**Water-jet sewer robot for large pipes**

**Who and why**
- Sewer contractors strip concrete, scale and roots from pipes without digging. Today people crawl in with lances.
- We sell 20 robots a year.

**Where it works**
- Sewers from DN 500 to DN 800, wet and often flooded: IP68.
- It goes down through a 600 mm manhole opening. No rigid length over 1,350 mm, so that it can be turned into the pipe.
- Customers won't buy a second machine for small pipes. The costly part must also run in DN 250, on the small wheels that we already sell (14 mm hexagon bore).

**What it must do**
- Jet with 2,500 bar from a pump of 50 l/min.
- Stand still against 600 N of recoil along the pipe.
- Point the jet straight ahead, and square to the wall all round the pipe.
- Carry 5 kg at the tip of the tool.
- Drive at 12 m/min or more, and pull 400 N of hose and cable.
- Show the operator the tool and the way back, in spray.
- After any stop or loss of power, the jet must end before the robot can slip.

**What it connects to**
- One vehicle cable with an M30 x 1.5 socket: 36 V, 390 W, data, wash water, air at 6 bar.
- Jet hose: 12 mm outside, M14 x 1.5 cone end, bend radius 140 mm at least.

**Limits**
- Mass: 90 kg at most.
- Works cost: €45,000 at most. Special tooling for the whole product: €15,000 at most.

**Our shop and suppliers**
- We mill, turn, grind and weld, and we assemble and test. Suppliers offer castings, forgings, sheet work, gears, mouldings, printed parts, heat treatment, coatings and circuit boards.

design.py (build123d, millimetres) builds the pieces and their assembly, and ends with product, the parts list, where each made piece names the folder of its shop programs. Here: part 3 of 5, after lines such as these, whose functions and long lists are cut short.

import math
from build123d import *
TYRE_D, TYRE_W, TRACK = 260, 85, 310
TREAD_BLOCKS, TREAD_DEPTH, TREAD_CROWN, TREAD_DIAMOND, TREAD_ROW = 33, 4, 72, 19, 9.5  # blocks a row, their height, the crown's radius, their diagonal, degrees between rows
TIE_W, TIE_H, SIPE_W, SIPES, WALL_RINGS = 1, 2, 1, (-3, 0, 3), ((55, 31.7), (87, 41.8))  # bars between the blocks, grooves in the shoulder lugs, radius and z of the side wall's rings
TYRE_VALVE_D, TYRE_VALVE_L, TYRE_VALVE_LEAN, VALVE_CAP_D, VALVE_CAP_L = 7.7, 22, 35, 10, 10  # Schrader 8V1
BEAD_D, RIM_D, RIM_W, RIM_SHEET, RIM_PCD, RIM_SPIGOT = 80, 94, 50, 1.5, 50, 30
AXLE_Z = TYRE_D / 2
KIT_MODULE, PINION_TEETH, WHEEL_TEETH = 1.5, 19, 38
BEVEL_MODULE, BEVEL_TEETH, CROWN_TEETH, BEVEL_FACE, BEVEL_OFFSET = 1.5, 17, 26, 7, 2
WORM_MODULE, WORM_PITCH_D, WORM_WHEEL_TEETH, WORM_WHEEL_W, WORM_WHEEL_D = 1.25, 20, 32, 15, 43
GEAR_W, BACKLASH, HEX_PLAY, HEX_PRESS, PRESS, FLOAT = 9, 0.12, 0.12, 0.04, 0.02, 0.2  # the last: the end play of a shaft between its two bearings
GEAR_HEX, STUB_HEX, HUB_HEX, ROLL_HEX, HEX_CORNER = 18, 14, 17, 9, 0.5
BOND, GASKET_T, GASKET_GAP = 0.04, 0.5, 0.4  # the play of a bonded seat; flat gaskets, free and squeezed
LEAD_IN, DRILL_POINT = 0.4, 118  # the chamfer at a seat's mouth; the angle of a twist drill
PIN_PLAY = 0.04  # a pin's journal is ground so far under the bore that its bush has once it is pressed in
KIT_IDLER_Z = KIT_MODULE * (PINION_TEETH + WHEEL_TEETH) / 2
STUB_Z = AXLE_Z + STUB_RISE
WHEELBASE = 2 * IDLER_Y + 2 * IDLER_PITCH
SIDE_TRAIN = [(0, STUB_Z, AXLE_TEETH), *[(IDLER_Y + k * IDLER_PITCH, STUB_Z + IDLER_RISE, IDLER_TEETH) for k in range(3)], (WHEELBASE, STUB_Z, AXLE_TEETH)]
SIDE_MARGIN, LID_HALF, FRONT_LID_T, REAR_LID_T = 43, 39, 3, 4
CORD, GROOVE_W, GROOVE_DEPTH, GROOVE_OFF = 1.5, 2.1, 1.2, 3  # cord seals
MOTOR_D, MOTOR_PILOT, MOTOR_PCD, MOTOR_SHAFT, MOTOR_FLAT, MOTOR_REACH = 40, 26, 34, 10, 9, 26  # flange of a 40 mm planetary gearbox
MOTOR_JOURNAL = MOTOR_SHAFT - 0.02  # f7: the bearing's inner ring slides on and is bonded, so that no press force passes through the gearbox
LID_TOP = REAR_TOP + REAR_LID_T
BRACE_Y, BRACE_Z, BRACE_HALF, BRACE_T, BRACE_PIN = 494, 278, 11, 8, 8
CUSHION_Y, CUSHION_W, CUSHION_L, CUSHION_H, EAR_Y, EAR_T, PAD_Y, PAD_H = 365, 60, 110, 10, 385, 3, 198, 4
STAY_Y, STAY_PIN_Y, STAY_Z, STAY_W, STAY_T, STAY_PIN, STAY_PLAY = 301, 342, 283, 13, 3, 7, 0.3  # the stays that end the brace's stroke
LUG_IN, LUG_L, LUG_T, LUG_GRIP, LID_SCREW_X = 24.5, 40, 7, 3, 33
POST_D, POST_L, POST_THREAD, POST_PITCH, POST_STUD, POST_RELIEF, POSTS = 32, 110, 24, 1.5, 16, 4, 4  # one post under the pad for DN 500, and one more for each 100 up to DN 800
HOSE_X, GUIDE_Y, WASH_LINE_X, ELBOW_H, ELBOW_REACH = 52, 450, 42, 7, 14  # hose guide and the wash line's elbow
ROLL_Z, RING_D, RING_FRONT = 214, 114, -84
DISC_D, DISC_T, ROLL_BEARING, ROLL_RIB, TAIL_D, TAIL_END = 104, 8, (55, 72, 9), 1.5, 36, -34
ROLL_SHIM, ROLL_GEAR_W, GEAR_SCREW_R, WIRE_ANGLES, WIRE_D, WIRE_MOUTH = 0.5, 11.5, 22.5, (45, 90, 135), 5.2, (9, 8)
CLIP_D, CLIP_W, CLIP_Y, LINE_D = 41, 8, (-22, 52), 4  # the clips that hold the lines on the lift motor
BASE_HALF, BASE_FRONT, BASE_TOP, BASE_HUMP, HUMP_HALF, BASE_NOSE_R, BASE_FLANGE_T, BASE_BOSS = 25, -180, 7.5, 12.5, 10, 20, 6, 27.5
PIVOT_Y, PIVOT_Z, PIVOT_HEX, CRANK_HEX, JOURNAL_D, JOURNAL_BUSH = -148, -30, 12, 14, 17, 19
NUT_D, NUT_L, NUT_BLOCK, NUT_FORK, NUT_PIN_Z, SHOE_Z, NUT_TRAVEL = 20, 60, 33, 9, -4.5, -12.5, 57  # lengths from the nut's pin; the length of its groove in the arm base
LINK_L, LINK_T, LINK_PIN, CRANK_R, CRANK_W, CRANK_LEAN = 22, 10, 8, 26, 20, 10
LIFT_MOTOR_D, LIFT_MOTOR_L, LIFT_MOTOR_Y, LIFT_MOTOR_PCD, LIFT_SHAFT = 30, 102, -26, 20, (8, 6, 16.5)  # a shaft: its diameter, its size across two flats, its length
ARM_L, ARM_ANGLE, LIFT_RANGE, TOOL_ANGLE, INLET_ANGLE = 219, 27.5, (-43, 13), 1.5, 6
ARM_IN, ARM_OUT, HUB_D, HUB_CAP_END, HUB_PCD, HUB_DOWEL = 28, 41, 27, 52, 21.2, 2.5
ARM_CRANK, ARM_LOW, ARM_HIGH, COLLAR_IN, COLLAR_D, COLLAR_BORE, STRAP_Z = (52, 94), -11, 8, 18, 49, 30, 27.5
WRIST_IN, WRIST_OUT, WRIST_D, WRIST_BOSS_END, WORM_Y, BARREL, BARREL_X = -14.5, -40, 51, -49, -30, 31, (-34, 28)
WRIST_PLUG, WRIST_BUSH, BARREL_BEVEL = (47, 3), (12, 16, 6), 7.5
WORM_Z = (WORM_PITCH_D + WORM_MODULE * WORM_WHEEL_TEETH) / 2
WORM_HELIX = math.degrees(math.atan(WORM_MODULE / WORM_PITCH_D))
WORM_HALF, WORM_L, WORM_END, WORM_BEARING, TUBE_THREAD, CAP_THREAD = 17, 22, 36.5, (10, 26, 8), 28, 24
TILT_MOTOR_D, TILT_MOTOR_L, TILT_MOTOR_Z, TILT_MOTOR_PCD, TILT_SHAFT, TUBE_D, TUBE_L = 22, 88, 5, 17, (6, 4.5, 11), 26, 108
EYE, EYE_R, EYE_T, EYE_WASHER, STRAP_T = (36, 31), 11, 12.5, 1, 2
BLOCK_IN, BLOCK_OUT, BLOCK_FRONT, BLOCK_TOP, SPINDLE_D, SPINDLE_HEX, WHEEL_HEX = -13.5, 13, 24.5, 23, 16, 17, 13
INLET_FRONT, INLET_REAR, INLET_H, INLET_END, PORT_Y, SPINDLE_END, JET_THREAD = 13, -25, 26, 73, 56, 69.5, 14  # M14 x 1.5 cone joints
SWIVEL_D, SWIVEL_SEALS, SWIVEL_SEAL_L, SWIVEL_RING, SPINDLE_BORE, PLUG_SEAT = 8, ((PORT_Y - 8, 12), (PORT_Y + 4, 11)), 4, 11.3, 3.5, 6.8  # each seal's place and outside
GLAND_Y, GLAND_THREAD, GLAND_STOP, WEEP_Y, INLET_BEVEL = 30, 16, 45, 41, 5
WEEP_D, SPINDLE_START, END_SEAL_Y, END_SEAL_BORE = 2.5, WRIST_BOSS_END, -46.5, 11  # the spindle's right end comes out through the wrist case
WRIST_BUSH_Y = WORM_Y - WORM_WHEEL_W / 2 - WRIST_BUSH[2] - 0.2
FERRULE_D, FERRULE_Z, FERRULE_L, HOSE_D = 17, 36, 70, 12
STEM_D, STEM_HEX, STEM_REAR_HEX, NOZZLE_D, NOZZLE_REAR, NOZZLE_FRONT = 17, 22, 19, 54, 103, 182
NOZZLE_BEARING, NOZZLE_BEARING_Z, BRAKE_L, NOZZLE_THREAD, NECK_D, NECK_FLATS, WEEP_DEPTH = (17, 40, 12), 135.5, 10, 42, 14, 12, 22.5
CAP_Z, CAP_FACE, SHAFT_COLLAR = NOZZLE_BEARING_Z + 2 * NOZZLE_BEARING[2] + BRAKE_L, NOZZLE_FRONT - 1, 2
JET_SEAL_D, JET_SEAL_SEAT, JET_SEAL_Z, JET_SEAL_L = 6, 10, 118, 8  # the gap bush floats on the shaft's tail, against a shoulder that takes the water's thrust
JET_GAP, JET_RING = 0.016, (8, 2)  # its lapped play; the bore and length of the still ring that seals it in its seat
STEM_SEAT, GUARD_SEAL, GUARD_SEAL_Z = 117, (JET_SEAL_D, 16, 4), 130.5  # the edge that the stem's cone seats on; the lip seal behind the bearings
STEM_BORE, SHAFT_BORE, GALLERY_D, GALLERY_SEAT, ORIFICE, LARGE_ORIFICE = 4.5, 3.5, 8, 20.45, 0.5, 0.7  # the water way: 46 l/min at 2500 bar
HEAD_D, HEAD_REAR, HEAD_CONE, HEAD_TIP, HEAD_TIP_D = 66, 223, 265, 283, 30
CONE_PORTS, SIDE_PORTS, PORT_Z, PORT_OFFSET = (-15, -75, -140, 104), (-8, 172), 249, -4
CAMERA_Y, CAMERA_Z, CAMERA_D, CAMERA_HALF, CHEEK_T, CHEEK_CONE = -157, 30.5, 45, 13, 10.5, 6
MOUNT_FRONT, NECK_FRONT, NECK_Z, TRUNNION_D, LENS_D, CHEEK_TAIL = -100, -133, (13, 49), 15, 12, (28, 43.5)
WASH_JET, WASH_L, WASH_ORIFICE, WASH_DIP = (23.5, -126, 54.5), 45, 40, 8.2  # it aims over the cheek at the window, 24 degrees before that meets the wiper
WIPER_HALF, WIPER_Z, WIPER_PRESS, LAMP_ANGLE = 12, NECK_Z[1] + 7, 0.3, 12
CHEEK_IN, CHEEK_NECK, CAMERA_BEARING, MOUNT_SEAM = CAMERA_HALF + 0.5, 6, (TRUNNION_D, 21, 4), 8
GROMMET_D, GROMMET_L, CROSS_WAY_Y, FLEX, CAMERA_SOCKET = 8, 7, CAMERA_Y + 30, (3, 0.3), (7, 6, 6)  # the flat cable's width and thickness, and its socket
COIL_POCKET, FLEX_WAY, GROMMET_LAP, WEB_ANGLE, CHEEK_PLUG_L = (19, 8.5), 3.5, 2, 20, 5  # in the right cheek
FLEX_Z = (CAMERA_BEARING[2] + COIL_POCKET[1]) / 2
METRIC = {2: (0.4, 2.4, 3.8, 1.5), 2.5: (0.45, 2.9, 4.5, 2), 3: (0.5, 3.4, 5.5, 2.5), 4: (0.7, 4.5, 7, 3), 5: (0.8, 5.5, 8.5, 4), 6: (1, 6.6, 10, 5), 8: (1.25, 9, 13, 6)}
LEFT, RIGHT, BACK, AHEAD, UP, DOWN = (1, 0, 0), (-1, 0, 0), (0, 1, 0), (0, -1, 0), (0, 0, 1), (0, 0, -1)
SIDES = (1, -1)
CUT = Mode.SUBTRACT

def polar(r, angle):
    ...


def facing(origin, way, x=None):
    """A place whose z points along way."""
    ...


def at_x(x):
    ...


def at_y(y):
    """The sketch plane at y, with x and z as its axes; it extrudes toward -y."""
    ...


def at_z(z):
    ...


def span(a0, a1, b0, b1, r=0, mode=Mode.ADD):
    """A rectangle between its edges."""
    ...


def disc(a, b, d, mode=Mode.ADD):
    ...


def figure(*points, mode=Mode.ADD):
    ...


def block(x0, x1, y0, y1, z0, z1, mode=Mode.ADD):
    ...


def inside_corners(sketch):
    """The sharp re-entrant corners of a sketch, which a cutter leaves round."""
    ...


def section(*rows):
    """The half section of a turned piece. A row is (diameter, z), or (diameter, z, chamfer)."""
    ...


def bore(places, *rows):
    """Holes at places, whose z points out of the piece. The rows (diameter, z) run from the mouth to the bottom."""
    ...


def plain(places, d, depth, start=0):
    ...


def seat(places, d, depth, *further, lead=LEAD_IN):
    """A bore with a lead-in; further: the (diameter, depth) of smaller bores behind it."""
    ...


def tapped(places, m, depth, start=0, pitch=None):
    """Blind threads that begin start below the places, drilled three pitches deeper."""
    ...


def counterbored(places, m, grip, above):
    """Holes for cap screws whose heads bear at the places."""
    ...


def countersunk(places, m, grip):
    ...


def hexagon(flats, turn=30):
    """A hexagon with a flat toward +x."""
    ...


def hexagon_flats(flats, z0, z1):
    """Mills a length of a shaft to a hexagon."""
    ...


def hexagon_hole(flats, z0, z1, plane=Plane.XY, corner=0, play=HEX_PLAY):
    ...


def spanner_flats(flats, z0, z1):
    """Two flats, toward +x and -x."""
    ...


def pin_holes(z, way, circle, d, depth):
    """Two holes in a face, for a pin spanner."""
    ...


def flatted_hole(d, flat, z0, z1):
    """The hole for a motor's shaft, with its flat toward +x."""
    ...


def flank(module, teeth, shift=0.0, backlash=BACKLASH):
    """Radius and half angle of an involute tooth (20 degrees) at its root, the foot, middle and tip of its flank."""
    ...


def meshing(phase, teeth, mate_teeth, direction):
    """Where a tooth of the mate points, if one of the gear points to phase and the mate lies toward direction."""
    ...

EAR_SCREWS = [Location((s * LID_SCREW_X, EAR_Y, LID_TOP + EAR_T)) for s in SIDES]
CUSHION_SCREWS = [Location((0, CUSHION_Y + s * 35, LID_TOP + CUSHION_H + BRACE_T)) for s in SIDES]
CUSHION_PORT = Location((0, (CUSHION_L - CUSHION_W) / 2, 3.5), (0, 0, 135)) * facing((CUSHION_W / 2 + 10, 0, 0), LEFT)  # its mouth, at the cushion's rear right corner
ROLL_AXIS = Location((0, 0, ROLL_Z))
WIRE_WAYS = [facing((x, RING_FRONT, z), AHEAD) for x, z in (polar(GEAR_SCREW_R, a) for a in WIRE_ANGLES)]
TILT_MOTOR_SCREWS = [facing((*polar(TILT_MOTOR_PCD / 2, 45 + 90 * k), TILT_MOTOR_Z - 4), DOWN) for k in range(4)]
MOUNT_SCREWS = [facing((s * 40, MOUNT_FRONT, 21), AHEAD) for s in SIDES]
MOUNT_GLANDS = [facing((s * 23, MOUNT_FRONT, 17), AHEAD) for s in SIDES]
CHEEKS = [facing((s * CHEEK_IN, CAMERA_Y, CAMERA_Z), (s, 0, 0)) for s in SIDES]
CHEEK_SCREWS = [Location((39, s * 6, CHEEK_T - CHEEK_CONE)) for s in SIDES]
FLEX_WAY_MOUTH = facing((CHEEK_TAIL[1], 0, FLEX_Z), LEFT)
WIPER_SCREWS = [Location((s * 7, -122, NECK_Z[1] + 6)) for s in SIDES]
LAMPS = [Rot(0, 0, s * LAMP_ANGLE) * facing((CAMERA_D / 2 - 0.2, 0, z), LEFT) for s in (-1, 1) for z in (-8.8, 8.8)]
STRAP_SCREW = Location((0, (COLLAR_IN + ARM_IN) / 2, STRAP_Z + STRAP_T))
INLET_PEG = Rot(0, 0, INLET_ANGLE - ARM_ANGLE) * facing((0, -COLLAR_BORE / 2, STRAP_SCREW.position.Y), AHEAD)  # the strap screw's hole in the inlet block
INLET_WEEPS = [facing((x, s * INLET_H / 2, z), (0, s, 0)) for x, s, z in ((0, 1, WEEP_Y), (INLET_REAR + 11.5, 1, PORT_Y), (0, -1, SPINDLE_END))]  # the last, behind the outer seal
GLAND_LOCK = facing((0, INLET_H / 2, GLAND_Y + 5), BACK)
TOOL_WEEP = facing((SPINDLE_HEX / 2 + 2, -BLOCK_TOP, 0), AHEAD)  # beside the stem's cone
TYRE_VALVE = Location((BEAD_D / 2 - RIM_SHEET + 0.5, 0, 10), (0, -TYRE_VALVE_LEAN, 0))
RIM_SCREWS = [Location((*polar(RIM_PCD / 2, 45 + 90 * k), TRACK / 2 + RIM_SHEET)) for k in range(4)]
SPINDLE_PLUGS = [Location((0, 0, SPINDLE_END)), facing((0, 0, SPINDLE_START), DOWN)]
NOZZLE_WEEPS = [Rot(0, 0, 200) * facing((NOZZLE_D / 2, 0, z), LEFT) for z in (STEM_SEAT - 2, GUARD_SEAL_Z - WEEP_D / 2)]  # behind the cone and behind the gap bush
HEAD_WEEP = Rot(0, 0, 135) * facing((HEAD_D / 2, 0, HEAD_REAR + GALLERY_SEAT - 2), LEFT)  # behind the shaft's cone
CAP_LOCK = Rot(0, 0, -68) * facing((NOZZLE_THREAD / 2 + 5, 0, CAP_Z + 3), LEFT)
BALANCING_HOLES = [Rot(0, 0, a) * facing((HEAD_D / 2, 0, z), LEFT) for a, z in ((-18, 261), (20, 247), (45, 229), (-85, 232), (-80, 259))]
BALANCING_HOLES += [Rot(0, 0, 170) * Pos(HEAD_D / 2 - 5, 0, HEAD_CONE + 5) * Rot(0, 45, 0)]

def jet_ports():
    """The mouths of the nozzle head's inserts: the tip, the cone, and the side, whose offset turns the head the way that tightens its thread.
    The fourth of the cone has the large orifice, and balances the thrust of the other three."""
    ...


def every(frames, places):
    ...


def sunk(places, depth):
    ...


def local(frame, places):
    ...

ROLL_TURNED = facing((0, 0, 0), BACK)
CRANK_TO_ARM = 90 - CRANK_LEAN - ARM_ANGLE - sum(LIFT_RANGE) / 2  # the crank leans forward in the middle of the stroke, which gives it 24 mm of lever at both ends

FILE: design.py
def make_worm_wheel():
    """Throated: its teeth wrap the worm. A tooth lies on +x."""
    hob, half_pitch = WORM_Z + 20, 180 / WORM_WHEEL_TEETH
    rows = flank(WORM_MODULE, WORM_WHEEL_TEETH, backlash=0.1)
    left, right = ([polar(r, s * (half_pitch - a)) for r, a in rows] for s in SIDES)
    mouth = [(WORM_WHEEL_D / 2 + 1.5, s * (left[3][1] + 1.5)) for s in SIDES]
    outline = Wire([Edge.make_line(right[0], left[0]), *[edge for side, end in zip((left, right), mouth) for edge in (Edge.make_line(*side[:2]), Edge.make_three_point_arc(*side[1:]), Edge.make_line(side[3], end))], Edge.make_line(*mouth)])
    gap = Rot(-WORM_HELIX, 0, 0) * Solid.revolve(Face(outline), 360, Axis((hob, 0, 0), BACK))
    with BuildPart() as wheel:
        Cylinder(WORM_WHEEL_D / 2, WORM_WHEEL_W)
        Torus(WORM_Z, WORM_PITCH_D / 2 - WORM_MODULE + 0.1, mode=CUT)  # a little below the tips of the flanks, so that no edge just touches it
        for k in range(WORM_WHEEL_TEETH):  # one by one, as neighbouring cutters overlap outside the wheel
            add(Rot(0, 0, (2 * k + 1) * half_pitch) * gap, mode=CUT)
        hexagon_hole(WHEEL_HEX, -WORM_WHEEL_W, WORM_WHEEL_W, play=0)
    return wheel.part


def make_motor_tube():
    """z runs back from the wrist case. Its nose is drawn up on the worm's rear bearing; the motor is screwed to its floor."""
    nose, floor, room = BARREL_X[0] + WORM_HALF + WORM_BEARING[2], TILT_MOTOR_Z - 4, TILT_MOTOR_D + 0.5
    with BuildPart() as tube:
        revolve(section((TILT_MOTOR_D, nose), (WORM_BEARING[1] - 0.4, nose), (WORM_BEARING[1] - 0.4, nose + 2.5), (TUBE_THREAD, nose + 2.5, 0.6), (TUBE_THREAD, -1.5), (TUBE_THREAD - 1.5, -1.5), (TUBE_THREAD - 1.5, 0.2),
                        (BARREL, 0.2, 0.5), (BARREL, TILT_MOTOR_Z + 1, 0.5), (TUBE_D, TILT_MOTOR_Z + 1), (TUBE_D, TUBE_L, 0.3), (CAP_THREAD, TUBE_L), (CAP_THREAD, TUBE_L - 8.5), (room, TUBE_L - 9.5),
                        (room, TILT_MOTOR_Z), (12, TILT_MOTOR_Z), (12, floor), (TILT_MOTOR_D, floor)), Axis.Z)
        spanner_flats(27, 0.2, TILT_MOTOR_Z + 1)
        plain(TILT_MOTOR_SCREWS, 2.9, 4)
    return tube.part


def make_tube_cap():
    """Its nose carries an O-ring into the tube's plain bore."""
    nose, floor = TILT_MOTOR_D + 0.4, TILT_MOTOR_D + 0.5 - 2 * GROOVE_DEPTH
    with BuildPart() as cap:
        revolve(section((16, -13.5), (nose, -13.5, 0.4), (nose, -12), (floor, -12), (floor, -10), (nose, -10), (nose, -6), (CAP_THREAD, -6, 0.5), (CAP_THREAD, -1.5), (CAP_THREAD - 1.5, -1.5), (CAP_THREAD - 1.5, 0),
                        (TUBE_D, 0), (TUBE_D, 3, 0.5), (10, 3), (10, -5), (16, -5)), Axis.Z)
        spanner_flats(24, 0, 3)
    return cap.part


def make_spindle():
    """The tilt shaft and water swivel in one; z is the robot's x, and the nozzle lies toward +x. The swivel's seals run on its thin nose, which keeps their drag low.
    Both its ends lie outside the wrist case, so that a plug that seeps is seen and can be tightened. The end seal is smaller than the journal, and passes the wrist bush unsqueezed."""
    wheel, d, journal, nose, groove = (WORM_Y - WORM_WHEEL_W / 2, WORM_Y + WORM_WHEEL_W / 2), SPINDLE_D - 0.04, WRIST_BUSH[0] - PIN_PLAY, SWIVEL_D - 0.03, WRIST_IN - 3.5
    land, floor = END_SEAL_BORE - 0.2, END_SEAL_BORE - 2 * GROOVE_DEPTH
    with BuildPart() as spindle:
        revolve(section((SPINDLE_BORE, SPINDLE_START), (land, SPINDLE_START, 0.5), (land, END_SEAL_Y - 1), (floor, END_SEAL_Y - 1), (floor, END_SEAL_Y + 1), (land, END_SEAL_Y + 1), (land, WRIST_BUSH_Y), (journal, WRIST_BUSH_Y, LEAD_IN),
                        (journal, wheel[0]), (15.2, wheel[0], 1.2), (15.2, wheel[1]), (d, wheel[1]), (d, groove - 1), (13.6, groove - 1), (13.6, groove + 1), (d, groove + 1),
                        (d, BLOCK_IN), (19.8, BLOCK_IN, 1), (19.8, BLOCK_OUT - 1), (22, BLOCK_OUT - 1), (22, COLLAR_IN - 0.5), (d, COLLAR_IN - 0.5), (d, GLAND_Y - 0.2, 0.5), (nose, GLAND_Y - 0.2),
                        (nose, PORT_Y - 3.5), (7.2, PORT_Y - 2.5), (7.2, PORT_Y + 2.5), (nose, PORT_Y + 3.5), (nose, SPINDLE_END, 0.6), (SPINDLE_BORE, SPINDLE_END)), Axis.Z)
        hexagon_flats(WHEEL_HEX + HEX_PRESS, *wheel)
        hexagon_flats(SPINDLE_HEX, BLOCK_IN, BLOCK_OUT - 1)
        bore(SPINDLE_PLUGS, (5, 0), (5, -5.5), (4.5, -5.5), (4.5, -PLUG_SEAT + 0.2), (SPINDLE_BORE, -PLUG_SEAT))  # a cone plug seats on each end of the bore
        bore([facing((SPINDLE_HEX / 2, 0, 0), LEFT)], (6.5, 0), (4, -1.25), (4, -SPINDLE_HEX / 2))
        plain([facing((SWIVEL_D / 2, 0, PORT_Y), LEFT)], 3, SWIVEL_D)
    return spindle.part


def make_tool_block():
    """z is the robot's x, and the nozzle lies toward +x."""
    with BuildPart() as tool:
        with BuildSketch(at_z(BLOCK_IN)):
            figure(*[(s * x, s * y) for s in SIDES for x, y in ((BLOCK_FRONT, -11), (BLOCK_FRONT, 11), (13, BLOCK_TOP), (-13, BLOCK_TOP))])
        extrude(amount=BLOCK_OUT - BLOCK_IN)
        revolve(section((0, BLOCK_OUT), (2 * BLOCK_TOP, BLOCK_OUT), (2 * BLOCK_TOP, COLLAR_IN - 0.5, 0.4), (0, COLLAR_IN - 0.5)), Axis.Z)
        seat([Pos(0, 0, COLLAR_IN - 0.5)], 22.2, COLLAR_IN + 0.5 - BLOCK_OUT)
        hexagon_hole(SPINDLE_HEX, BLOCK_IN, BLOCK_OUT)
        bore([facing((BLOCK_FRONT, 0, 0), LEFT)], (JET_THREAD, 0), (JET_THREAD, -13), (12.5, -13), (12.5, -BLOCK_FRONT))
        plain([TOOL_WEEP], WEEP_D, BLOCK_TOP - 5)
    return tool.part


def make_inlet_block(grinding_stock=0):
    """A banjo on the spindle, with a weep hole outside each seal and behind the hose's cone; z is the robot's x, and +y is down. The outer seal is the smaller, and passes the port without touching."""
    (inner, inner_d), (outer, outer_d) = SWIVEL_SEALS
    steps = [(GLAND_THREAD, GLAND_Y + 9.5), (GLAND_THREAD - 1, GLAND_STOP), (inner_d - grinding_stock, inner + SWIVEL_SEAL_L), (SWIVEL_RING, outer), (outer_d - grinding_stock, outer + SWIVEL_SEAL_L), (SWIVEL_D + 0.1, SPINDLE_END + 1.5)]
    with BuildPart() as inlet:
        block(INLET_REAR, INLET_FRONT, -INLET_H / 2, INLET_H / 2, ARM_IN + 1, INLET_END)
        chamfer(inlet.edges().group_by(Axis.Z)[-1].sort_by(Axis.X)[0], INLET_BEVEL)
        revolve(section((0, COLLAR_IN), (COLLAR_BORE - 0.02, COLLAR_IN, 0.5), (COLLAR_BORE - 0.02, ARM_IN + 1), (0, ARM_IN + 1)), Axis.Z)
        seat([facing((0, 0, COLLAR_IN), DOWN)], SPINDLE_D + 2 - grinding_stock, GLAND_Y - COLLAR_IN, *[(d, z - COLLAR_IN) for d, z in steps], lead=0.4 + grinding_stock / 2)
        bore([facing((INLET_REAR, 0, PORT_Y), RIGHT)], (JET_THREAD, 0), (JET_THREAD, -10), (12.5, -10), (12.5, -13), (5, -13), (5, -15), (4, -15), (4, INLET_REAR))
        plain(INLET_WEEPS, WEEP_D, INLET_H / 2 - 2)
        plain([GLAND_LOCK], 5, INLET_H / 2 - 6)
        plain([INLET_PEG], 4.2, COLLAR_BORE / 2 - 7)
    return inlet.part


def make_swivel_gland():
    """It screws home in the inlet block, backs the inner seal and guides the spindle's nose; a set screw locks it."""
    start, end = GLAND_Y + 0.5, SWIVEL_SEALS[0][0]
    with BuildPart() as gland:
        revolve(section((SWIVEL_D + 0.02, start, 0.4), (GLAND_THREAD, start, 0.5), (GLAND_THREAD, start + 8, 0.5), (14.4, start + 8), (14.4, GLAND_STOP), (SWIVEL_SEALS[0][1] - 0.05, GLAND_STOP), (SWIVEL_SEALS[0][1] - 0.05, end), (SWIVEL_D + 0.02, end)), Axis.Z)
        block(-1.1, 1.1, -GLAND_THREAD, GLAND_THREAD, start, start + 2, CUT)
        plain([facing((GLAND_THREAD / 2, 0, WEEP_Y), LEFT)], 2, GLAND_THREAD)
    return gland.part

def make_strap():
    """Bent sheet that ties the eye of the wrist case to the collar."""
    leg = WRIST_IN + STRAP_T
    with BuildPart() as strap:
        with BuildSketch(at_y(leg)):
            disc(*EYE, 18)
            figure((-6, STRAP_Z + 2 * STRAP_T), (-6, 37), (EYE[0], EYE[1] + 9), (EYE[0] + 5, EYE[1] - 7.5), (27, 17), (22.5, 19), (9, STRAP_Z), (9, STRAP_Z + 2 * STRAP_T))
            disc(*EYE, 6.6, CUT)
        extrude(amount=STRAP_T)
        with BuildSketch(at_x(-6)):
            with Locations((leg + STRAP_T, STRAP_Z + 2 * STRAP_T)):
                Circle(2 * STRAP_T)
                Circle(STRAP_T, mode=CUT)
            span(WRIST_IN, leg + STRAP_T, STRAP_Z, STRAP_Z + 2 * STRAP_T, mode=Mode.INTERSECT)
            span(leg + STRAP_T, ARM_IN, STRAP_Z, STRAP_Z + STRAP_T)
        extrude(amount=12)
        plain([STRAP_SCREW], 4.5, STRAP_T)
    return strap.part


# ---------------------------------------------------------------- nozzle
def make_stem():
    """A cone at each end: one seats in the spindle, one in the nozzle body. Both shoulders stand clear."""
    nose, hexagon_z, rear = SPINDLE_HEX / 2, (BLOCK_FRONT + 2, BLOCK_FRONT + 10), (NOZZLE_REAR - 10, NOZZLE_REAR - 1)
    with BuildPart() as stem:
        revolve(section((5, nose - 0.75), (9, nose + 1.25), (9, nose + 4), (JET_THREAD, nose + 4, 0.9), (JET_THREAD, hexagon_z[0] - 3), (11.8, hexagon_z[0] - 3), (11.8, hexagon_z[0]), (25, hexagon_z[0], 1), (25, hexagon_z[1], 1),
                        (STEM_HEX, hexagon_z[1]), (STEM_HEX, hexagon_z[1] + 12), (STEM_D, hexagon_z[1] + 24), (STEM_D, rear[0]), (21.8, rear[0], 1), (21.8, rear[1], 1), (11.8, rear[1]), (11.8, NOZZLE_REAR + 1.5),
                        (JET_THREAD, NOZZLE_REAR + 1.5), (JET_THREAD, STEM_SEAT - 4.5, 0.9), (JET_SEAL_SEAT + 1.6, STEM_SEAT - 4.5), (JET_SEAL_SEAT + 1.6, STEM_SEAT - 0.8), (JET_SEAL_SEAT - 1.6, STEM_SEAT + 0.8),
                        (STEM_BORE, STEM_SEAT + 0.8), (STEM_BORE, nose - 0.75)), Axis.Z)
        hexagon_flats(STEM_HEX + 0.2, *hexagon_z)
        hexagon_flats(STEM_REAR_HEX, *rear)
    return stem.part


def make_nozzle_body():
    """What the gap bush lets by, about a litre a minute, leaves through a weep hole; a lip seal keeps it, and the sewer, from the bearings."""
    z, guard, shoulder = NOZZLE_BEARING_Z, GUARD_SEAL_Z, JET_SEAL_Z + JET_SEAL_L
    with BuildPart() as body:
        revolve(section((JET_THREAD, NOZZLE_REAR), (NOZZLE_D, NOZZLE_REAR, 1.5), (NOZZLE_D, NOZZLE_FRONT, 0.4), (NOZZLE_D - 4, NOZZLE_FRONT), (NOZZLE_D - 4, CAP_Z + 8.5), (NOZZLE_THREAD, CAP_Z + 8.5), (NOZZLE_THREAD, CAP_Z - 2.5),
                        (NOZZLE_BEARING[1], CAP_Z - 2.5), (NOZZLE_BEARING[1], z), (34, z), (34, z - 1), (GUARD_SEAL[1], z - 1, 0.3), (GUARD_SEAL[1], guard), (10, guard), (10, guard - WEEP_D), (JET_SEAL_D + 0.3, guard - WEEP_D),
                        (JET_SEAL_D + 0.3, shoulder), (JET_SEAL_SEAT, shoulder), (JET_SEAL_SEAT, STEM_SEAT), (12.5, STEM_SEAT - 0.45), (12.5, STEM_SEAT - 3), (JET_THREAD, STEM_SEAT - 3)), Axis.Z)
        plain(NOZZLE_WEEPS, WEEP_D, WEEP_DEPTH)
        bore([CAP_LOCK], (8.5, 2), (8.5, 0), (5, 0), (5, -6))
        pin_holes(NOZZLE_REAR, DOWN, 40, 5, 6)
    return body.part


def make_nozzle_cap():
    """It clamps the bearings' outer rings, and a set screw locks it."""
    z, flange = CAP_Z, CAP_Z + 8.7
    with BuildPart() as cap:
        revolve(section((34, z), (NOZZLE_THREAD, z, 1), (NOZZLE_THREAD, z + 6), (NOZZLE_THREAD - 2.2, z + 6), (NOZZLE_THREAD - 2.2, flange), (NOZZLE_D - 4.4, flange), (NOZZLE_D - 4.4, CAP_FACE, 0.4),
                        (22, CAP_FACE, 0.3), (22, CAP_FACE - 4), (NECK_D + 1, CAP_FACE - 4), (NECK_D + 1, z + 2), (34, z + 2)), Axis.Z)
        with BuildSketch(at_z(flange)):
            Circle(NOZZLE_D / 2)
            Rectangle(43, 43, rotation=45, mode=CUT)
        extrude(amount=6, mode=CUT)
        pin_holes(CAP_FACE, UP, 34, 4, 5)
    return cap.part


def make_nozzle_shaft():
    """Its cone seats on the edge of the head's gallery, and its shoulder stands clear. A spanner holds it by its neck."""
    z, journal, tail = NOZZLE_BEARING_Z, NOZZLE_BEARING[0] + 0.01, JET_SEAL_Z + 0.5
    collar, cone = z + NOZZLE_BEARING[2] + BRAKE_L, HEAD_REAR + GALLERY_SEAT
    with BuildPart() as shaft:
        revolve(section((SHAFT_BORE, tail), (JET_SEAL_D, tail, 0.4), (JET_SEAL_D, z - 0.5), (journal, z - 0.5, 0.5), (journal, collar - SHAFT_COLLAR), (23, collar - SHAFT_COLLAR), (23, collar), (journal, collar), (journal, collar + 13, 0.5), (NECK_D, collar + 13),
                        (NECK_D, HEAD_REAR - 0.5), (10, HEAD_REAR - 0.5), (10, HEAD_REAR + 2), (12, HEAD_REAR + 2), (12, HEAD_REAR + 14.5, 0.9), (GALLERY_D + 1.6, HEAD_REAR + 14.5),
                        (GALLERY_D + 1.6, cone - 0.8), (GALLERY_D - 1.6, cone + 0.8), (SHAFT_BORE, cone + 0.8)), Axis.Z)
        spanner_flats(NECK_FLATS, NOZZLE_FRONT + 14, HEAD_REAR - 7)
    return shaft.part


def make_brake_sleeve():
    """Copper: the magnet's eddy currents in it limit the head's speed."""
    with BuildPart() as sleeve:
        revolve(section((34, 0), (NOZZLE_BEARING[1] - 0.05, 0, 0.3), (NOZZLE_BEARING[1] - 0.05, BRAKE_L, 0.3), (34, BRAKE_L)), Axis.Z)
    return sleeve.part


def make_nozzle_head():
    with BuildPart() as head:
        revolve(section((0, HEAD_REAR), (HEAD_D, HEAD_REAR, 1), (HEAD_D, HEAD_CONE), (HEAD_TIP_D, HEAD_TIP), (0, HEAD_TIP)), Axis.Z)
        bore([facing((0, 0, HEAD_REAR), DOWN)], (12, 0), (12, -17), (10.5, -17), (10.5, -20), (GALLERY_D, -GALLERY_SEAT), (GALLERY_D, -30), (0, -31.45))
        for port, deep in zip(jet_ports(), (HEAD_TIP - PORT_Z, *[33] * len(CONE_PORTS), *[HEAD_D / 2] * len(SIDE_PORTS))):
            bore([port], (11, 1), (11, -1.5), (8, -1.5), (8, -10.5), (7, -10.5), (7, -13), (3.5, -13), (3.5, -deep))
        plain([HEAD_WEEP], 3, HEAD_D / 2 - 4.5)
        bore(BALANCING_HOLES, (2, 0), (2, -4), (0, -4.6))
        pin_holes(HEAD_REAR, DOWN, 46, 5, 6)
    return head.part


# ---------------------------------------------------------------- camera
def make_camera_mount():
    with BuildPart() as mount:
        with BuildSketch(at_y(RING_FRONT)):
            Circle(DISC_D / 2)
            span(-DISC_D, DISC_D, -DISC_D, 4.5, mode=CUT)
            span(-BASE_HALF - 0.5, BASE_HALF + 0.5, 0, BASE_TOP + 0.5, mode=CUT)
            span(-HUMP_HALF - 0.4, HUMP_HALF + 0.4, 0, NECK_Z[0], 3.1, CUT)
        extrude(amount=RING_FRONT - MOUNT_FRONT)
        with BuildSketch(at_y(RING_FRONT - MOUNT_SEAM)):
            Circle(DISC_D / 2 + 1)
            Circle(DISC_D / 2 - 0.5, mode=CUT)
        extrude(amount=MOUNT_SEAM, mode=CUT)
        block(-CHEEK_IN, CHEEK_IN, NECK_FRONT, MOUNT_FRONT, *NECK_Z)
        with BuildSketch(at_y(RING_FRONT)):  # cable rooms: from the outer wire ways to the glands, and round the camera's socket
            for way, gland in zip(WIRE_WAYS[::2], MOUNT_GLANDS):
                SlotCenterPoint(((way.position.X + gland.position.X) / 2, (way.position.Z + gland.position.Z) / 2), (gland.position.X, gland.position.Z), WIRE_MOUTH[0])
            span(-6, 6, NECK_Z[0] + 4, CAMERA_Z + 4, 3.1)
        extrude(amount=9.4, mode=CUT)
        plain(MOUNT_GLANDS, 10, 6.6)
        plain([facing((0, RING_FRONT, CAMERA_Z), BACK)], 5, 45)
        bore([facing((-CHEEK_IN, CROSS_WAY_Y, CAMERA_Z), RIGHT)], (GROMMET_D, 0), (GROMMET_D, GROMMET_LAP - GROMMET_L), (4, GROMMET_LAP - GROMMET_L), (4, -CHEEK_IN - 2))
        tapped(every(CHEEKS, CHEEK_SCREWS), 3, 6.5, CHEEK_T - CHEEK_CONE)
        tapped(WIPER_SCREWS, 3, 7.5, 6)
        countersunk(MOUNT_SCREWS, 5, RING_FRONT - MOUNT_FRONT)
    return mount.part


def cheek_blank(neck_t, web=0):
    """The swivel axis is z; the tail runs back along +x, and rounds off the mount's neck to a barrel. The cone stops web degrees short of the tail."""
    rim = CHEEK_T - CHEEK_CONE
    with BuildPart() as cheek:
        with BuildSketch() as side:
            Circle(CAMERA_D / 2)
            span(0, CHEEK_TAIL[0], -CHEEK_NECK, CHEEK_NECK)
            span(*CHEEK_TAIL, -15, 15)
            fillet(inside_corners(side), 2.2)
        extrude(amount=neck_t)
        Cylinder(CAMERA_D / 2, CHEEK_T, align=(Align.CENTER, Align.CENTER, Align.MIN))
        block(*CHEEK_TAIL, -CAMERA_D / 2, CAMERA_D / 2, 0, CHEEK_T, CUT)
        with BuildSketch(at_x(CHEEK_TAIL[0])):
            span(-17, 17, 0, CHEEK_T)
            disc(0, -CHEEK_IN, CAMERA_D, Mode.INTERSECT)
        extrude(amount=CHEEK_TAIL[1] - CHEEK_TAIL[0])
        flank = section((CAMERA_D, rim), (CAMERA_D + 2 * CHEEK_CONE, CHEEK_T), (CAMERA_D - 2 * CHEEK_CONE, CHEEK_T))
        revolve(Rot(0, 0, web) * flank, Axis.Z, 360 - 2 * web, mode=CUT)
        for s in SIDES if web else ():  # the chamfer mill runs out
            revolve(Pos(*polar(CAMERA_D / 2, s * web)) * Rot(0, 0, s * web) * section((0, rim), (2 * CHEEK_CONE, CHEEK_T), (0, CHEEK_T)), Axis((*polar(CAMERA_D / 2, s * web), 0), (0, 0, -s)), 180, mode=CUT)
        counterbored(CHEEK_SCREWS, 3, rim, CHEEK_CONE)
        plain([Location((*polar(CAMERA_D / 2 - 3, 45 + 90 * k), CHEEK_T)) for k in range(4)], 1.5, CHEEK_CONE - 1)
    return cheek.part


def make_camera_cheek():
    """The left one; it holds the shaft of the motor in the drum."""
    with BuildPart() as cheek:
        add(cheek_blank(CHEEK_T - CHEEK_CONE))
        seat([facing((0, 0, 0), DOWN)], CAMERA_BEARING[1], CAMERA_BEARING[2], (COIL_POCKET[0], 7), lead=0.3)  # 6702, H7
        flatted_hole(3, 2.5, 7, CHEEK_T)
    return cheek.part


def make_cable_cheek():
    """The right one. The flat cable coils in its closed pocket, which is packed with grease, and leaves by a drilled way that a plug shuts and a grommet seals to the mount."""
    with BuildPart() as cheek:
        add(cheek_blank(CAMERA_D / 2 - CHEEK_IN, WEB_ANGLE))
        seat([facing((0, 0, 0), DOWN)], CAMERA_BEARING[1], CAMERA_BEARING[2], COIL_POCKET, lead=0.3)  # 6702, H7
        bore([facing((CROSS_WAY_Y - CAMERA_Y, 0, 0), DOWN)], (GROMMET_D, 0), (GROMMET_D, -GROMMET_LAP), (4, -GROMMET_LAP), (4, -FLEX_Z - 0.5))
        plain([FLEX_WAY_MOUTH], FLEX_WAY, CHEEK_TAIL[1] - COIL_POCKET[0] / 2 + 0.5)
    return cheek.part


def make_camera_drum():
    """The swivel axis is z; it looks along +x. Window and lamps lie flush with its round face, so that the wiper sweeps them."""
    with BuildPart() as drum:
        revolve(section((34, -CAMERA_HALF), (CAMERA_D, -CAMERA_HALF, 0.5), (CAMERA_D, CAMERA_HALF, 0.5), (17, CAMERA_HALF), (17, CHEEK_IN), (TRUNNION_D + 0.01, CHEEK_IN), (TRUNNION_D + 0.01, CHEEK_IN + 4, 0.3),
                        (12, CHEEK_IN + 4), (12, CAMERA_HALF - 3), (34, CAMERA_HALF - 3)), Axis.Z)
        plain([facing((CAMERA_D / 2, 0, 0), LEFT)], LENS_D, 9.5)
        bore(LAMPS, (5, 1), (5, -2), (2, -2), (2, -6.5))
    return drum.part


def make_camera_lid():
    with BuildPart() as lid:
        revolve(section((GROMMET_D, -CHEEK_IN - 4), (TRUNNION_D + 0.01, -CHEEK_IN - 4, 0.3), (TRUNNION_D + 0.01, -CHEEK_IN), (17, -CHEEK_IN), (17, -CAMERA_HALF), (34 - BOND, -CAMERA_HALF),
                        (34 - BOND, -CAMERA_HALF + 2.8, 0.3), (GROMMET_D, -CAMERA_HALF + 2.8)), Axis.Z)
    return lid.part


def make_wiper_holder():
    x, y, z = WASH_JET
    top = NECK_Z[1] + 9.5
    with BuildPart() as holder:
        block(-CAMERA_HALF, CAMERA_HALF, -132, -116, NECK_Z[1], top)
        block(-CAMERA_HALF, CAMERA_HALF, CAMERA_Y - 4, -132, WIPER_Z, top)
        with BuildSketch(at_y(y)) as lug:
            span(CAMERA_HALF, x, NECK_Z[1], top)
            disc(x, z, 12)
            fillet(inside_corners(lug), 2)
        extrude(amount=y + 132)
        seat([facing(WASH_JET, BACK)], 9, y + 132, lead=0.3)
        counterbored(WIPER_SCREWS, 3, 6, 3.5)
    return holder.part


def make_wash_jet():
    """z runs forward from the socket that its tube is bonded into; the jet leaves toward +x."""
    with BuildPart() as jet:
        revolve(section((4.1, 0), (9 - BOND, 0, 0.4), (9 - BOND, 6), (8.8, 6.5), (8.8, WASH_L, 1.5), (0, WASH_L), (0, WASH_ORIFICE + 1.7), (4.1, WASH_ORIFICE + 0.5)), Axis.Z)
        plain([facing((4.5, 0, WASH_ORIFICE), LEFT)], 1.5, 4.5)
    return jet.part


# ---------------------------------------------------------------- bought parts
def socket(flats, z0, z1):
    with BuildSketch(at_z(z0)) as key:
        hexagon(flats)
    extrude(key.sketch, amount=z1 - z0, mode=CUT)


def make_screw(name):
    """ISO 4762, 10642, 7380 or 4026, from a name such as ISO4762 M4x12."""
    kind, size = name.split(" M")
    m, length = map(float, size.split("x"))
    _, _, head, key = METRIC[m]
    top, rows = {"ISO4762": (m, [(m, 0), (head, 0), (head, m, 0.1 * m)]), "ISO10642": (0, [(m, -0.62 * m), (2.24 * m, 0)]), "ISO4026": (0, [(m, 0)]),
                 "ISO7380": (0.55 * m, [(m, 0), (1.9 * m, 0), (1.9 * m, 0.08 * m), (1.5 * m, 0.38 * m), (0.9 * m, 0.55 * m)])}[kind]
    with BuildPart() as screw:
        revolve(section((0, -length), (m, -length, 0.1 * m), *rows, (0, top)), Axis.Z)
        socket(key if kind == "ISO4762" else 0.6 * m, top - 0.45 * m, top)
    return screw.part


def make_ring(inside, outside, length, edge=0.2):
    """A bush, washer, pin, magnet or disc, standing on z = 0."""
    with BuildPart() as ring:
        revolve(section((inside, 0), (outside, 0, edge), (outside, length, edge), (inside, length)), Axis.Z)
    return ring.part


def make_inner_ring(inside, outside, width):
    return make_ring(inside, inside + 0.32 * (outside - inside), width, 0.1)


def make_outer_ring(inside, outside, width):
    """With its balls and shields."""
    shield, race = inside + 0.32 * (outside - inside) + 0.5, outside - 0.3 * (outside - inside)
    with BuildPart() as ring:
        revolve(section((shield, 0.3), (race, 0.3), (race, 0), (outside, 0, 0.3), (outside, width, 0.3), (race, width), (race, width - 0.3), (shield, width - 0.3)), Axis.Z)
    return ring.part


def make_lip_seal(inside, outside, width):
    step = (outside - inside) / 4
    with BuildPart() as seal:
        revolve(section((inside - 0.3, 0.6), (inside + step, 0), (inside + step, width - 1.5), (outside - step, width - 1.5), (outside - step, 0), (outside + 0.2, 0), (outside + 0.2, width, 0.4), (inside + 0.6, width)), Axis.Z)
    return seal.part


def make_o_ring(inside, cord):
    with BuildPart() as ring:
        Torus((inside + cord) / 2, cord / 2)
    return ring.part


def make_cord_seal(outline):
    """An endless cord that lies in a groove below z = 0."""
    path = outline.faces()[0].outer_wire().moved(Pos(0, 0, CORD / 2 - GROOVE_DEPTH))
    with BuildPart() as seal:
        with BuildSketch(Plane(path @ 0, z_dir=path % 0)):
            Circle(CORD / 2)
        sweep(path=path)
    return seal.part


def make_gear_motor(d, length, gearbox, pilot, pilot_h, shaft, screws=(), m=3):
    """The face lies on z = 0; behind it are gearbox, motor and encoder."""
    with BuildPart() as motor:
        revolve(section((shaft + 0.2, -6), (shaft + 0.2, pilot_h), (pilot, pilot_h), (pilot, 0), (d, 0, 0.4), (d, -gearbox), (d - 1, -gearbox), (d - 1, -gearbox - 1), (d - 0.2, -gearbox - 1),
                        (d - 0.2, -0.88 * length), (0.9 * d, -0.88 * length), (0.9 * d, -length, 0.5), (0, -length), (0, -6)), Axis.Z)
        if screws:
            plain([Location((p.position.X, p.position.Y, 0)) for p in screws], m, 7)
    return motor.part


def make_motor_shaft(d, journal, flat, length, flat_length):
    with BuildPart() as shaft:
        revolve(section((0, -5.8), (journal, -5.8), (journal, length, 0.3), (0, length)), Axis.Z)
        block(flat - d / 2, d, -d, d, length - flat_length, length, CUT)
    return shaft.part


def make_roll_motor_shaft():
    with BuildPart() as shaft:
        revolve(section((0, -5.8), (MOTOR_JOURNAL, -5.8), (MOTOR_JOURNAL, MOTOR_REACH, 0.3), (0, MOTOR_REACH)), Axis.Z)
        hexagon_flats(ROLL_HEX + 0.08, MOTOR_REACH - ROLL_GEAR_W + 0.5, MOTOR_REACH)
    return shaft.part


def make_twin_flat_shaft(d, flats, length):
    with BuildPart() as shaft:
        revolve(section((0, -5.8), (d, -5.8), (d, length, 0.4), (0, length)), Axis.Z)
        spanner_flats(flats, 2, length)
    return shaft.part


def bevel_gear(teeth, mate_teeth, hub_d, hub_end):
    """The cones' apex lies at the origin, the gear on +z, a tooth on +x."""
    cone, reach = math.atan2(teeth, mate_teeth), BEVEL_MODULE * math.hypot(teeth, mate_teeth) / 2
    virtual, small = teeth / math.cos(cone), 1 - BEVEL_FACE / reach
    spot = lambda up, across: Vector(reach * math.sin(cone) + up * math.cos(cone), across, reach * math.cos(cone) - up * math.sin(cone))
    rows = flank(BEVEL_MODULE, virtual, backlash=0.22)
    rows = [(rows[0][0] - 0.5, rows[0][1]), *rows[1:]]
    outline = [spot(x - BEVEL_MODULE * virtual / 2, y) for x, y in [polar(r, -a) for r, a in rows] + [polar(r, a) for r, a in rows[::-1]]]
    root, back = spot(-1.25 * BEVEL_MODULE, 0), spot(-1.25 * BEVEL_MODULE - 1.5, 0)
    with BuildPart() as gear:
        revolve(section((0, root.Z * small), (2 * root.X * small, root.Z * small), (2 * root.X, root.Z), (2 * back.X, back.Z), (hub_d, back.Z), (hub_d, hub_end), (0, hub_end)), Axis.Z)
        with PolarLocations(0, teeth):
            add(Solid.make_loft([Wire.make_polygon([p * f for p in outline]) for f in (small + 0.02, 0.98)], ruled=True))
        if teeth == BEVEL_TEETH:
            flatted_hole(MOTOR_SHAFT, MOTOR_FLAT, 0, hub_end)
        else:
            hexagon_hole(STUB_HEX, 0, hub_end)
    return gear.part


def make_tyre():
    """One pitch of the tread is built, and its skin repeated round the axle."""
    crown, half, pitch = TYRE_D / 2 - TREAD_CROWN - 0.3, RIM_W / 2, 360 / TREAD_BLOCKS
    on_crown = lambda angle, deep: Vector(crown + polar(TREAD_CROWN - deep, angle)[0], 0, polar(TREAD_CROWN - deep, angle)[1])
    mirrored = lambda p: Vector(p.X, 0, -p.Z)
    shoulder, d = on_crown(3 * TREAD_ROW, TREAD_DEPTH), TREAD_DIAMOND / 2
    wall = [shoulder, Vector(109, 0, 37.8), Vector(99, 0, 41), Vector(96, 0, TYRE_W / 2), Vector(93, 0, 41.6), Vector(68, 0, 38.5), Vector(RIM_D / 2, 0, half), Vector(BEAD_D / 2, 0, half)]
    edges = [Edge.make_three_point_arc(mirrored(shoulder), on_crown(0, TREAD_DEPTH), shoulder), Edge.make_line(wall[-1], mirrored(wall[-1]))]
    for w in (wall, [mirrored(p) for p in wall]):
        edges += [Edge.make_three_point_arc(*w[:3]), Edge.make_line(*w[2:4]), Edge.make_line(*w[3:5]), Edge.make_three_point_arc(*w[4:7]), Edge.make_line(*w[6:])]
    diamond = Face(Wire([Edge.make_three_point_arc(polar(d, a), polar(0.6 * d, a + 45), polar(d, a + 90)) for a in range(0, 360, 90)]))
    with BuildPart() as sector:
        revolve(Rot(0, 0, -pitch) * Face(Wire(edges)), Axis.Z, 3 * pitch)
        for r, z in WALL_RINGS:
            for s in SIDES:
                revolve(Plane.XZ.rotated((0, 0, -pitch)) * Pos(r, s * z) * Face(Wire.make_circle(0.7)), Axis.Z, 3 * pitch)
        for row in range(-2, 3):
            top = Plane(on_crown(row * TREAD_ROW, 0), x_dir=BACK, z_dir=on_crown(row * TREAD_ROW, 0) - on_crown(row * TREAD_ROW, 1))
            for turn in (0.5,) if row % 2 else (0, 1):
                extrude(Rot(0, 0, turn * pitch) * (top * diamond), amount=-TREAD_DEPTH - 2)
        for row in range(-3, 3):  # tie bars
            for turn in (0, 1):
                a, b = (on_crown(k * TREAD_ROW, TREAD_DEPTH - TIE_H).rotate(Axis.Z, (0.5 if k % 2 else turn) * pitch) for k in (row, row + 1))
                across = (b - a).cross(Vector(a.X + b.X, a.Y + b.Y, 0))
                extrude(Plane((a + b) / 2, x_dir=b - a, z_dir=across.cross(b - a)) * Face.make_rect((b - a).length - 6, TIE_W), amount=-TIE_H - 1)
        for s in SIDES:  # shoulder lugs
            side = Face(Wire.make_polygon([(r, -10, s * z) for r, z in ((125.3, 24.5), (120.3, 35.5), (112, 39.8), (100, 41.8), (100, 36), (119, 22))]))
            plan = Face(Wire.make_polygon([(90, y, s * z) for y, z in ((0, 25), (7.5, 34), (6, 45), (-6, 45), (-7.5, 34))]))
            add(Rot(0, 0, pitch / 2) * (Solid.extrude(side, (0, 20, 0)) & Solid.extrude(plan, (45, 0, 0))))
            for y in SIPES:
                sipe = Face(Wire.make_polygon([(r, y - SIPE_W / 2, s * z) for r, z in ((117.5, 38), (112, 39.1), (103, 40.8), (103, 45), (117.5, 45))]))
                add(Rot(0, 0, pitch / 2) * Solid.extrude(sipe, (0, SIPE_W, 0)), mode=CUT)
        # a stud in each lug of the outer shoulder, 1.5 proud of the edge that touches the pipe
        add(Rot(0, 0, pitch / 2) * Solid.make_cylinder(2, 5, Plane((117.8, 0, 33), z_dir=(1, 0, 1))))
        revolve(section((1, -TYRE_W), (2 * TYRE_D, -TYRE_W), (2 * TYRE_D, TYRE_W), (1, TYRE_W)), Axis.Z, pitch, mode=Mode.INTERSECT)
    skin = [f for f in sector.faces() if 0.01 < math.degrees(math.atan2(f.center().Y, f.center().X)) < pitch - 0.01]
    with BuildPart() as tyre:
        add(Solid(Shell([Rot(0, 0, k * pitch) * f for k in range(TREAD_BLOCKS) for f in skin])), clean=False)
        add(Solid.make_torus(85, 32), mode=CUT, clean=False)  # the air in its tube
    return tyre.part


def make_rim():
    """Two pressed halves back to back, with the tube's valve on the outer side."""
    well, half = BEAD_D - 2 * RIM_SHEET, RIM_W / 2
    outer = [(BEAD_D, half), (RIM_D - 2, half), (RIM_D, half + 2), (RIM_D - 1, half + 4), (RIM_D - 4, half + 4), (RIM_D - 7, half + RIM_SHEET), (well + 3, half + RIM_SHEET), (well, half), (well, RIM_SHEET + 2), (well - 4, RIM_SHEET), (RIM_SPIGOT, RIM_SHEET)]
    with BuildPart() as rim:
        revolve(section(*outer, *[(d, -z) for d, z in outer[::-1]]), Axis.Z)
        plain(sunk(RIM_SCREWS, TRACK / 2), 6.6, 2 * RIM_SHEET)
        with Locations(TYRE_VALVE):
            Cylinder(TYRE_VALVE_D / 2, TYRE_VALVE_L, align=(Align.CENTER, Align.CENTER, Align.MIN))
        revolve(section((BEAD_D, 0), (RIM_D, 0), (RIM_D, half), (BEAD_D, half)), Axis.Z, mode=CUT)
    return rim.part


def make_valve_cap():
    """Its floor lies on the valve's tip, at z = 0."""
    with BuildPart() as cap:
        revolve(section((0, 0), (TYRE_VALVE_D, 0), (TYRE_VALVE_D, 2 - VALVE_CAP_L), (VALVE_CAP_D, 2 - VALVE_CAP_L, 0.3), (VALVE_CAP_D, 2, 1), (0, 2)), Axis.Z)
    return cap.part


def make_fitting(thread, thread_l, flats, hexagon_l, rows, way):
    """A gland, hose end, valve or socket: its thread points to -z, then come a hexagon, the rows (diameter, z) and a passage."""
    with BuildPart() as fitting:
        revolve(section((way, -thread_l), (thread, -thread_l, 0.4), (thread, 0), (flats * 1.15, 0), (flats * 1.15, hexagon_l), *rows, (way, rows[-1][1])), Axis.Z)
        hexagon_flats(flats, 0, hexagon_l)
    return fitting.part

def make_hose_end():
    """Its nut stands clear, so that the cone seats."""
    groove = [(FERRULE_D, FERRULE_Z + 9), (FERRULE_D - 1, FERRULE_Z + 9.5), (FERRULE_D - 1, FERRULE_Z + 11), (FERRULE_D, FERRULE_Z + 11.5)]
    with BuildPart() as end:
        add(Pos(0, 0, 1) * make_fitting(JET_THREAD, 9, 17, 17, [(11, 17), (11, FERRULE_Z), (FERRULE_D, FERRULE_Z, 1), *groove, (FERRULE_D, FERRULE_Z + FERRULE_L, 0.5)], 3.5))
        revolve(section((3.5, -13.5), (4, -13.5), (10, -10.5), (10, -8), (3.5, -8)), Axis.Z)
        plain([Pos(0, 0, 1 + FERRULE_Z + FERRULE_L)], HOSE_D, 30)
    return end.part


def make_wash_elbow():
    """Its stud goes through the lid. One tube is pushed into its side, toward +x, and one into the stud's lower end."""
    mouth = facing((ELBOW_REACH, 0, ELBOW_H), LEFT)
    with BuildPart() as elbow:
        add(make_fitting(8, REAR_LID_T, 10, 2.5, [(8, 2.5), (8, ELBOW_H + 4, 1)], 0))
        revolve(section((0, -REAR_LID_T - 6), (6.6, -REAR_LID_T - 6, 0.4), (6.6, -REAR_LID_T), (0, -REAR_LID_T)), Axis.Z)
        with BuildSketch(mouth):
            Circle(3.7)
        extrude(amount=-ELBOW_REACH)
        bore([mouth], (LINE_D, 0), (LINE_D, -9), (2.5, -9), (2.5, -ELBOW_REACH))
        bore([facing((0, 0, -REAR_LID_T - 6), DOWN)], (LINE_D, 0), (LINE_D, -9), (2.8, -9), (2.8, -REAR_LID_T - ELBOW_H - 7.5))
    return elbow.part


def make_shoulder_screw():
    """DIN 923; its shoulder stands on z = 0."""
    neck = STAY_T + 0.4
    with BuildPart() as screw:
        revolve(section((0, -7), (5, -7, 0.5), (5, 0), (STAY_PIN, 0), (STAY_PIN, neck), (11, neck), (11, neck + 2.7, 0.5), (0, neck + 2.7)), Axis.Z)
        block(-0.6, 0.6, -6, 6, neck + 1.4, neck + 2.7, CUT)
    return screw.part


def make_gap_bush():
    """It doesn't touch the shaft, and the water in the gap centres it; its step carries the ring that seals it outside."""
    bush, outside = JET_SEAL_D + JET_GAP, JET_SEAL_SEAT - 0.06
    with BuildPart() as gap:
        revolve(section((bush, 0), (JET_RING[0], 0), (JET_RING[0], JET_RING[1]), (outside, JET_RING[1]), (outside, JET_SEAL_L, 0.2), (bush, JET_SEAL_L)), Axis.Z)
    return gap.part


def make_cone_plug():
    with BuildPart() as plug:
        revolve(section((0, -PLUG_SEAT - 0.7), (SPINDLE_BORE - 1.4, -PLUG_SEAT - 0.7), (SPINDLE_BORE + 0.6, -PLUG_SEAT + 0.3), (SPINDLE_BORE + 0.6, -4.7), (5, -4.7, 0.3), (5, 0), (0, 0)), Axis.Z)
        socket(2.5, -3, 0)
    return plug.part


def make_jet_insert(orifice):
    with BuildPart() as insert:
        revolve(section((3, -8), (8, -8, 0.5), (8, 0), (9.6, 0), (9.6, 1.2, 0.3), (orifice, 1.2), (orifice, -4)), Axis.Z)
        socket(5, -2.5, 1.2)
    return insert.part


def make_lock_nut():
    with BuildPart() as nut:
        revolve(section((6, 0), (11.5, 0, 0.6), (11.5, 5.2, 0.6), (9.4, 5.2), (9.4, 7, 0.7), (6, 7)), Axis.Z)
        hexagon_flats(10, 0, 5.2)
    return nut.part


def make_eye_bolt():
    with BuildPart() as eye:
        revolve(section((0, -17), (10, -17, 0.8), (10, 0), (25, 0), (21, 8), (0, 8)), Axis.Z)
        with Locations(Location((0, 0, 22.5), (0, 90, 0))):
            Torus(17.5, 5)
    return eye.part


def make_hose_guide():
    """A P-clip, wider than the hose; its screw hole lies at the origin."""
    x, z = HOSE_X - LID_SCREW_X, FERRULE_D / 2 + 1.5
    with BuildPart() as clip:
        with BuildSketch(at_y(6)):
            disc(x, z, FERRULE_D + 3)
            span(-6, x, 0, 2)
            disc(x, z, FERRULE_D, CUT)
        extrude(amount=12)
        plain([Pos(0, 0, 2)], 5.3, 2)
    return clip.part


def cushion_layer(z0, z1, less=0):
    with BuildSketch(at_z(z0)) as layer:
        SlotOverall(CUSHION_L - less, CUSHION_W - less, rotation=90)
    extrude(layer.sketch, amount=z1 - z0)


def make_air_cushion():
    """Folded flat on its base plate, which has two ears and a push-in port."""
    ears = local(Pos(0, CUSHION_Y, LID_TOP), EAR_SCREWS)
    with BuildPart() as cushion:
        for z0, z1, less in ((0, EAR_T, 0), (EAR_T, 3.4, 8), (3.4, 4.5, 0), (4.5, 4.9, 8), (4.9, CUSHION_H - 4, 0)):
            cushion_layer(z0, z1, less)
        with BuildSketch():
            with Locations((0, EAR_Y - CUSHION_Y)):
                SlotCenterToCenter(2 * LID_SCREW_X, 10)
        extrude(amount=EAR_T)
        with BuildSketch(CUSHION_PORT):
            Circle(3.4)
        extrude(amount=-11.5)
        plain(ears, 4.5, EAR_T)
        bore([CUSHION_PORT], (LINE_D, 0), (LINE_D, -9), (2.5, -9), (2.5, -CUSHION_W / 2))
    return cushion.part


def make_cushion_plate():
    with BuildPart() as plate:
        cushion_layer(CUSHION_H - 4, CUSHION_H, 4)
        plain(local(Pos(0, CUSHION_Y, LID_TOP), CUSHION_SCREWS), 4, 4, BRACE_T)
    return plate.part


def make_brace_pad():
    with BuildPart() as pad:
        revolve(section((0, -12), (POST_THREAD, -12, 1), (POST_THREAD, 0), (POST_D, 0), (POST_D - 2, PAD_H, 1), (0, PAD_H)), Axis.Z)
    return pad.part


def make_wiper():
    """Drawn as it is free: the drum bends its lip aside."""
    tip = CAMERA_Z + CAMERA_D / 2 - WIPER_PRESS - WIPER_Z
    with BuildPart() as lip:
        with BuildSketch(at_x(-WIPER_HALF)):
            figure((-3, 0), (3, 0), (0.4, tip), (-0.4, tip))
        extrude(amount=2 * WIPER_HALF)
    return lip.part


def make_camera_window():
    """The swivel axis is z; it is curved like the drum."""
    with BuildPart() as window:
        revolve(section((CAMERA_D - 4, -LENS_D), (CAMERA_D, -LENS_D), (CAMERA_D, LENS_D), (CAMERA_D - 4, LENS_D)), Axis.Z)
        with BuildSketch(at_x(0)):
            Circle(LENS_D / 2 - 0.05)
        extrude(amount=CAMERA_D, mode=Mode.INTERSECT)
    return window.part


def make_grommet():
    with BuildPart() as grommet:
        revolve(section((0, 0), (GROMMET_D + 0.8, 0, 0.6), (GROMMET_D + 0.8, GROMMET_L, 0.6), (0, GROMMET_L)), Axis.Z)
        block(-FLEX[1] / 2, FLEX[1] / 2, -FLEX[0] / 2, FLEX[0] / 2, 0, GROMMET_L, CUT)
    return grommet.part


def make_camera_socket():
    """Plugged together; it stands on z = 0."""
    with BuildPart() as plug:
        with BuildSketch():
            RectangleRounded(*CAMERA_SOCKET[:2], 1)
        extrude(amount=CAMERA_SOCKET[2])
    return plug.part


# ---------------------------------------------------------------- where the links stand
def along_x(x, y, z, side, angle=0.0):
    """A place with z outward on that side and x at angle from the robot's y."""
    return facing((side * x, y, z), (side, 0, 0), (0, *polar(1, angle)))


def link_frame(origin, angle):
    """x forward and up by angle, y to the robot's left."""
    ahead, up = polar(1, angle)
    return Plane(origin, x_dir=(0, -ahead, up), z_dir=(0, up, ahead)).location


def side_phases():
    phases = [0.0]
    for (y0, z0, teeth), (y1, z1, mate) in zip(SIDE_TRAIN, SIDE_TRAIN[1:]):
        phases.append(meshing(phases[-1], teeth, mate, math.degrees(math.atan2(z1 - z0, y1 - y0))))
    return phases


def axles(x):
    return [along_x(x, SIDE_TRAIN[k][0], STUB_Z, s, PHASES[k]) for k in (0, 4) for s in SIDES]


def idlers(x):
    return [along_x(x, *SIDE_TRAIN[k][:2], s, PHASES[k]) for s in SIDES for k in (1, 2, 3)]


def kit_idlers(x):
    return [along_x(x, SIDE_TRAIN[k][0], AXLE_Z + KIT_IDLER_Z, s, meshing(PHASES[k], PINION_TEETH, PINION_TEETH, -90)) for k in (0, 4) for s in SIDES]


def wheels(x):
    return [along_x(x, SIDE_TRAIN[k][0], AXLE_Z, s, meshing(meshing(PHASES[k], PINION_TEETH, PINION_TEETH, -90), PINION_TEETH, WHEEL_TEETH, -90)) for k in (0, 4) for s in SIDES]


def bevel_place(side):
    """The bevel pinion's cone apex; z points to its motor, and a gap meets the crown gear's tooth."""
    turn = 180 / BEVEL_TEETH + (PHASES[4] - 90 - 90 * side) * CROWN_TEETH / BEVEL_TEETH
    return facing((side * BEVEL_OFFSET, WHEELBASE, STUB_Z), (0, -side, 0), (side, 0, 0)) * Rot(0, 0, -side * turn)


PHASES = side_phases()
PIVOT = Vector(0, PIVOT_Y, ROLL_Z + PIVOT_Z)
ARM = link_frame(PIVOT, ARM_ANGLE)
WRIST = ARM * Pos(ARM_L, 0, 0)
ACROSS = facing((0, 0, 0), BACK, LEFT)  # in a link's frame: z to the robot's left
TOOL = link_frame(WRIST.position, TOOL_ANGLE)
NOZZLE = TOOL * facing((0, 0, 0), LEFT)
INLET = link_frame(WRIST.position, INLET_ANGLE) * ACROSS
WORM = WRIST * facing((0, WORM_Y, WORM_Z), RIGHT, DOWN)
WORM_TURNED = WORM * Rot(0, 0, (ARM_ANGLE - TOOL_ANGLE) * WORM_WHEEL_TEETH)
TUBE = WORM * Pos(0, 0, -BARREL_X[0])
HEAD = ROLL_AXIS * ROLL_TURNED
CRANK = link_frame(PIVOT, ARM_ANGLE + CRANK_TO_ARM) * ACROSS
CRANK_PIN = (CRANK * Pos(CRANK_R, 0, 0)).position
NUT_PIN = Vector(0, CRANK_PIN.Y + math.sqrt(LINK_L**2 - (ROLL_Z + NUT_PIN_Z - CRANK_PIN.Z) ** 2), ROLL_Z + NUT_PIN_Z)
LIFT_MOTOR = ROLL_AXIS * facing((0, LIFT_MOTOR_Y, 0), AHEAD)
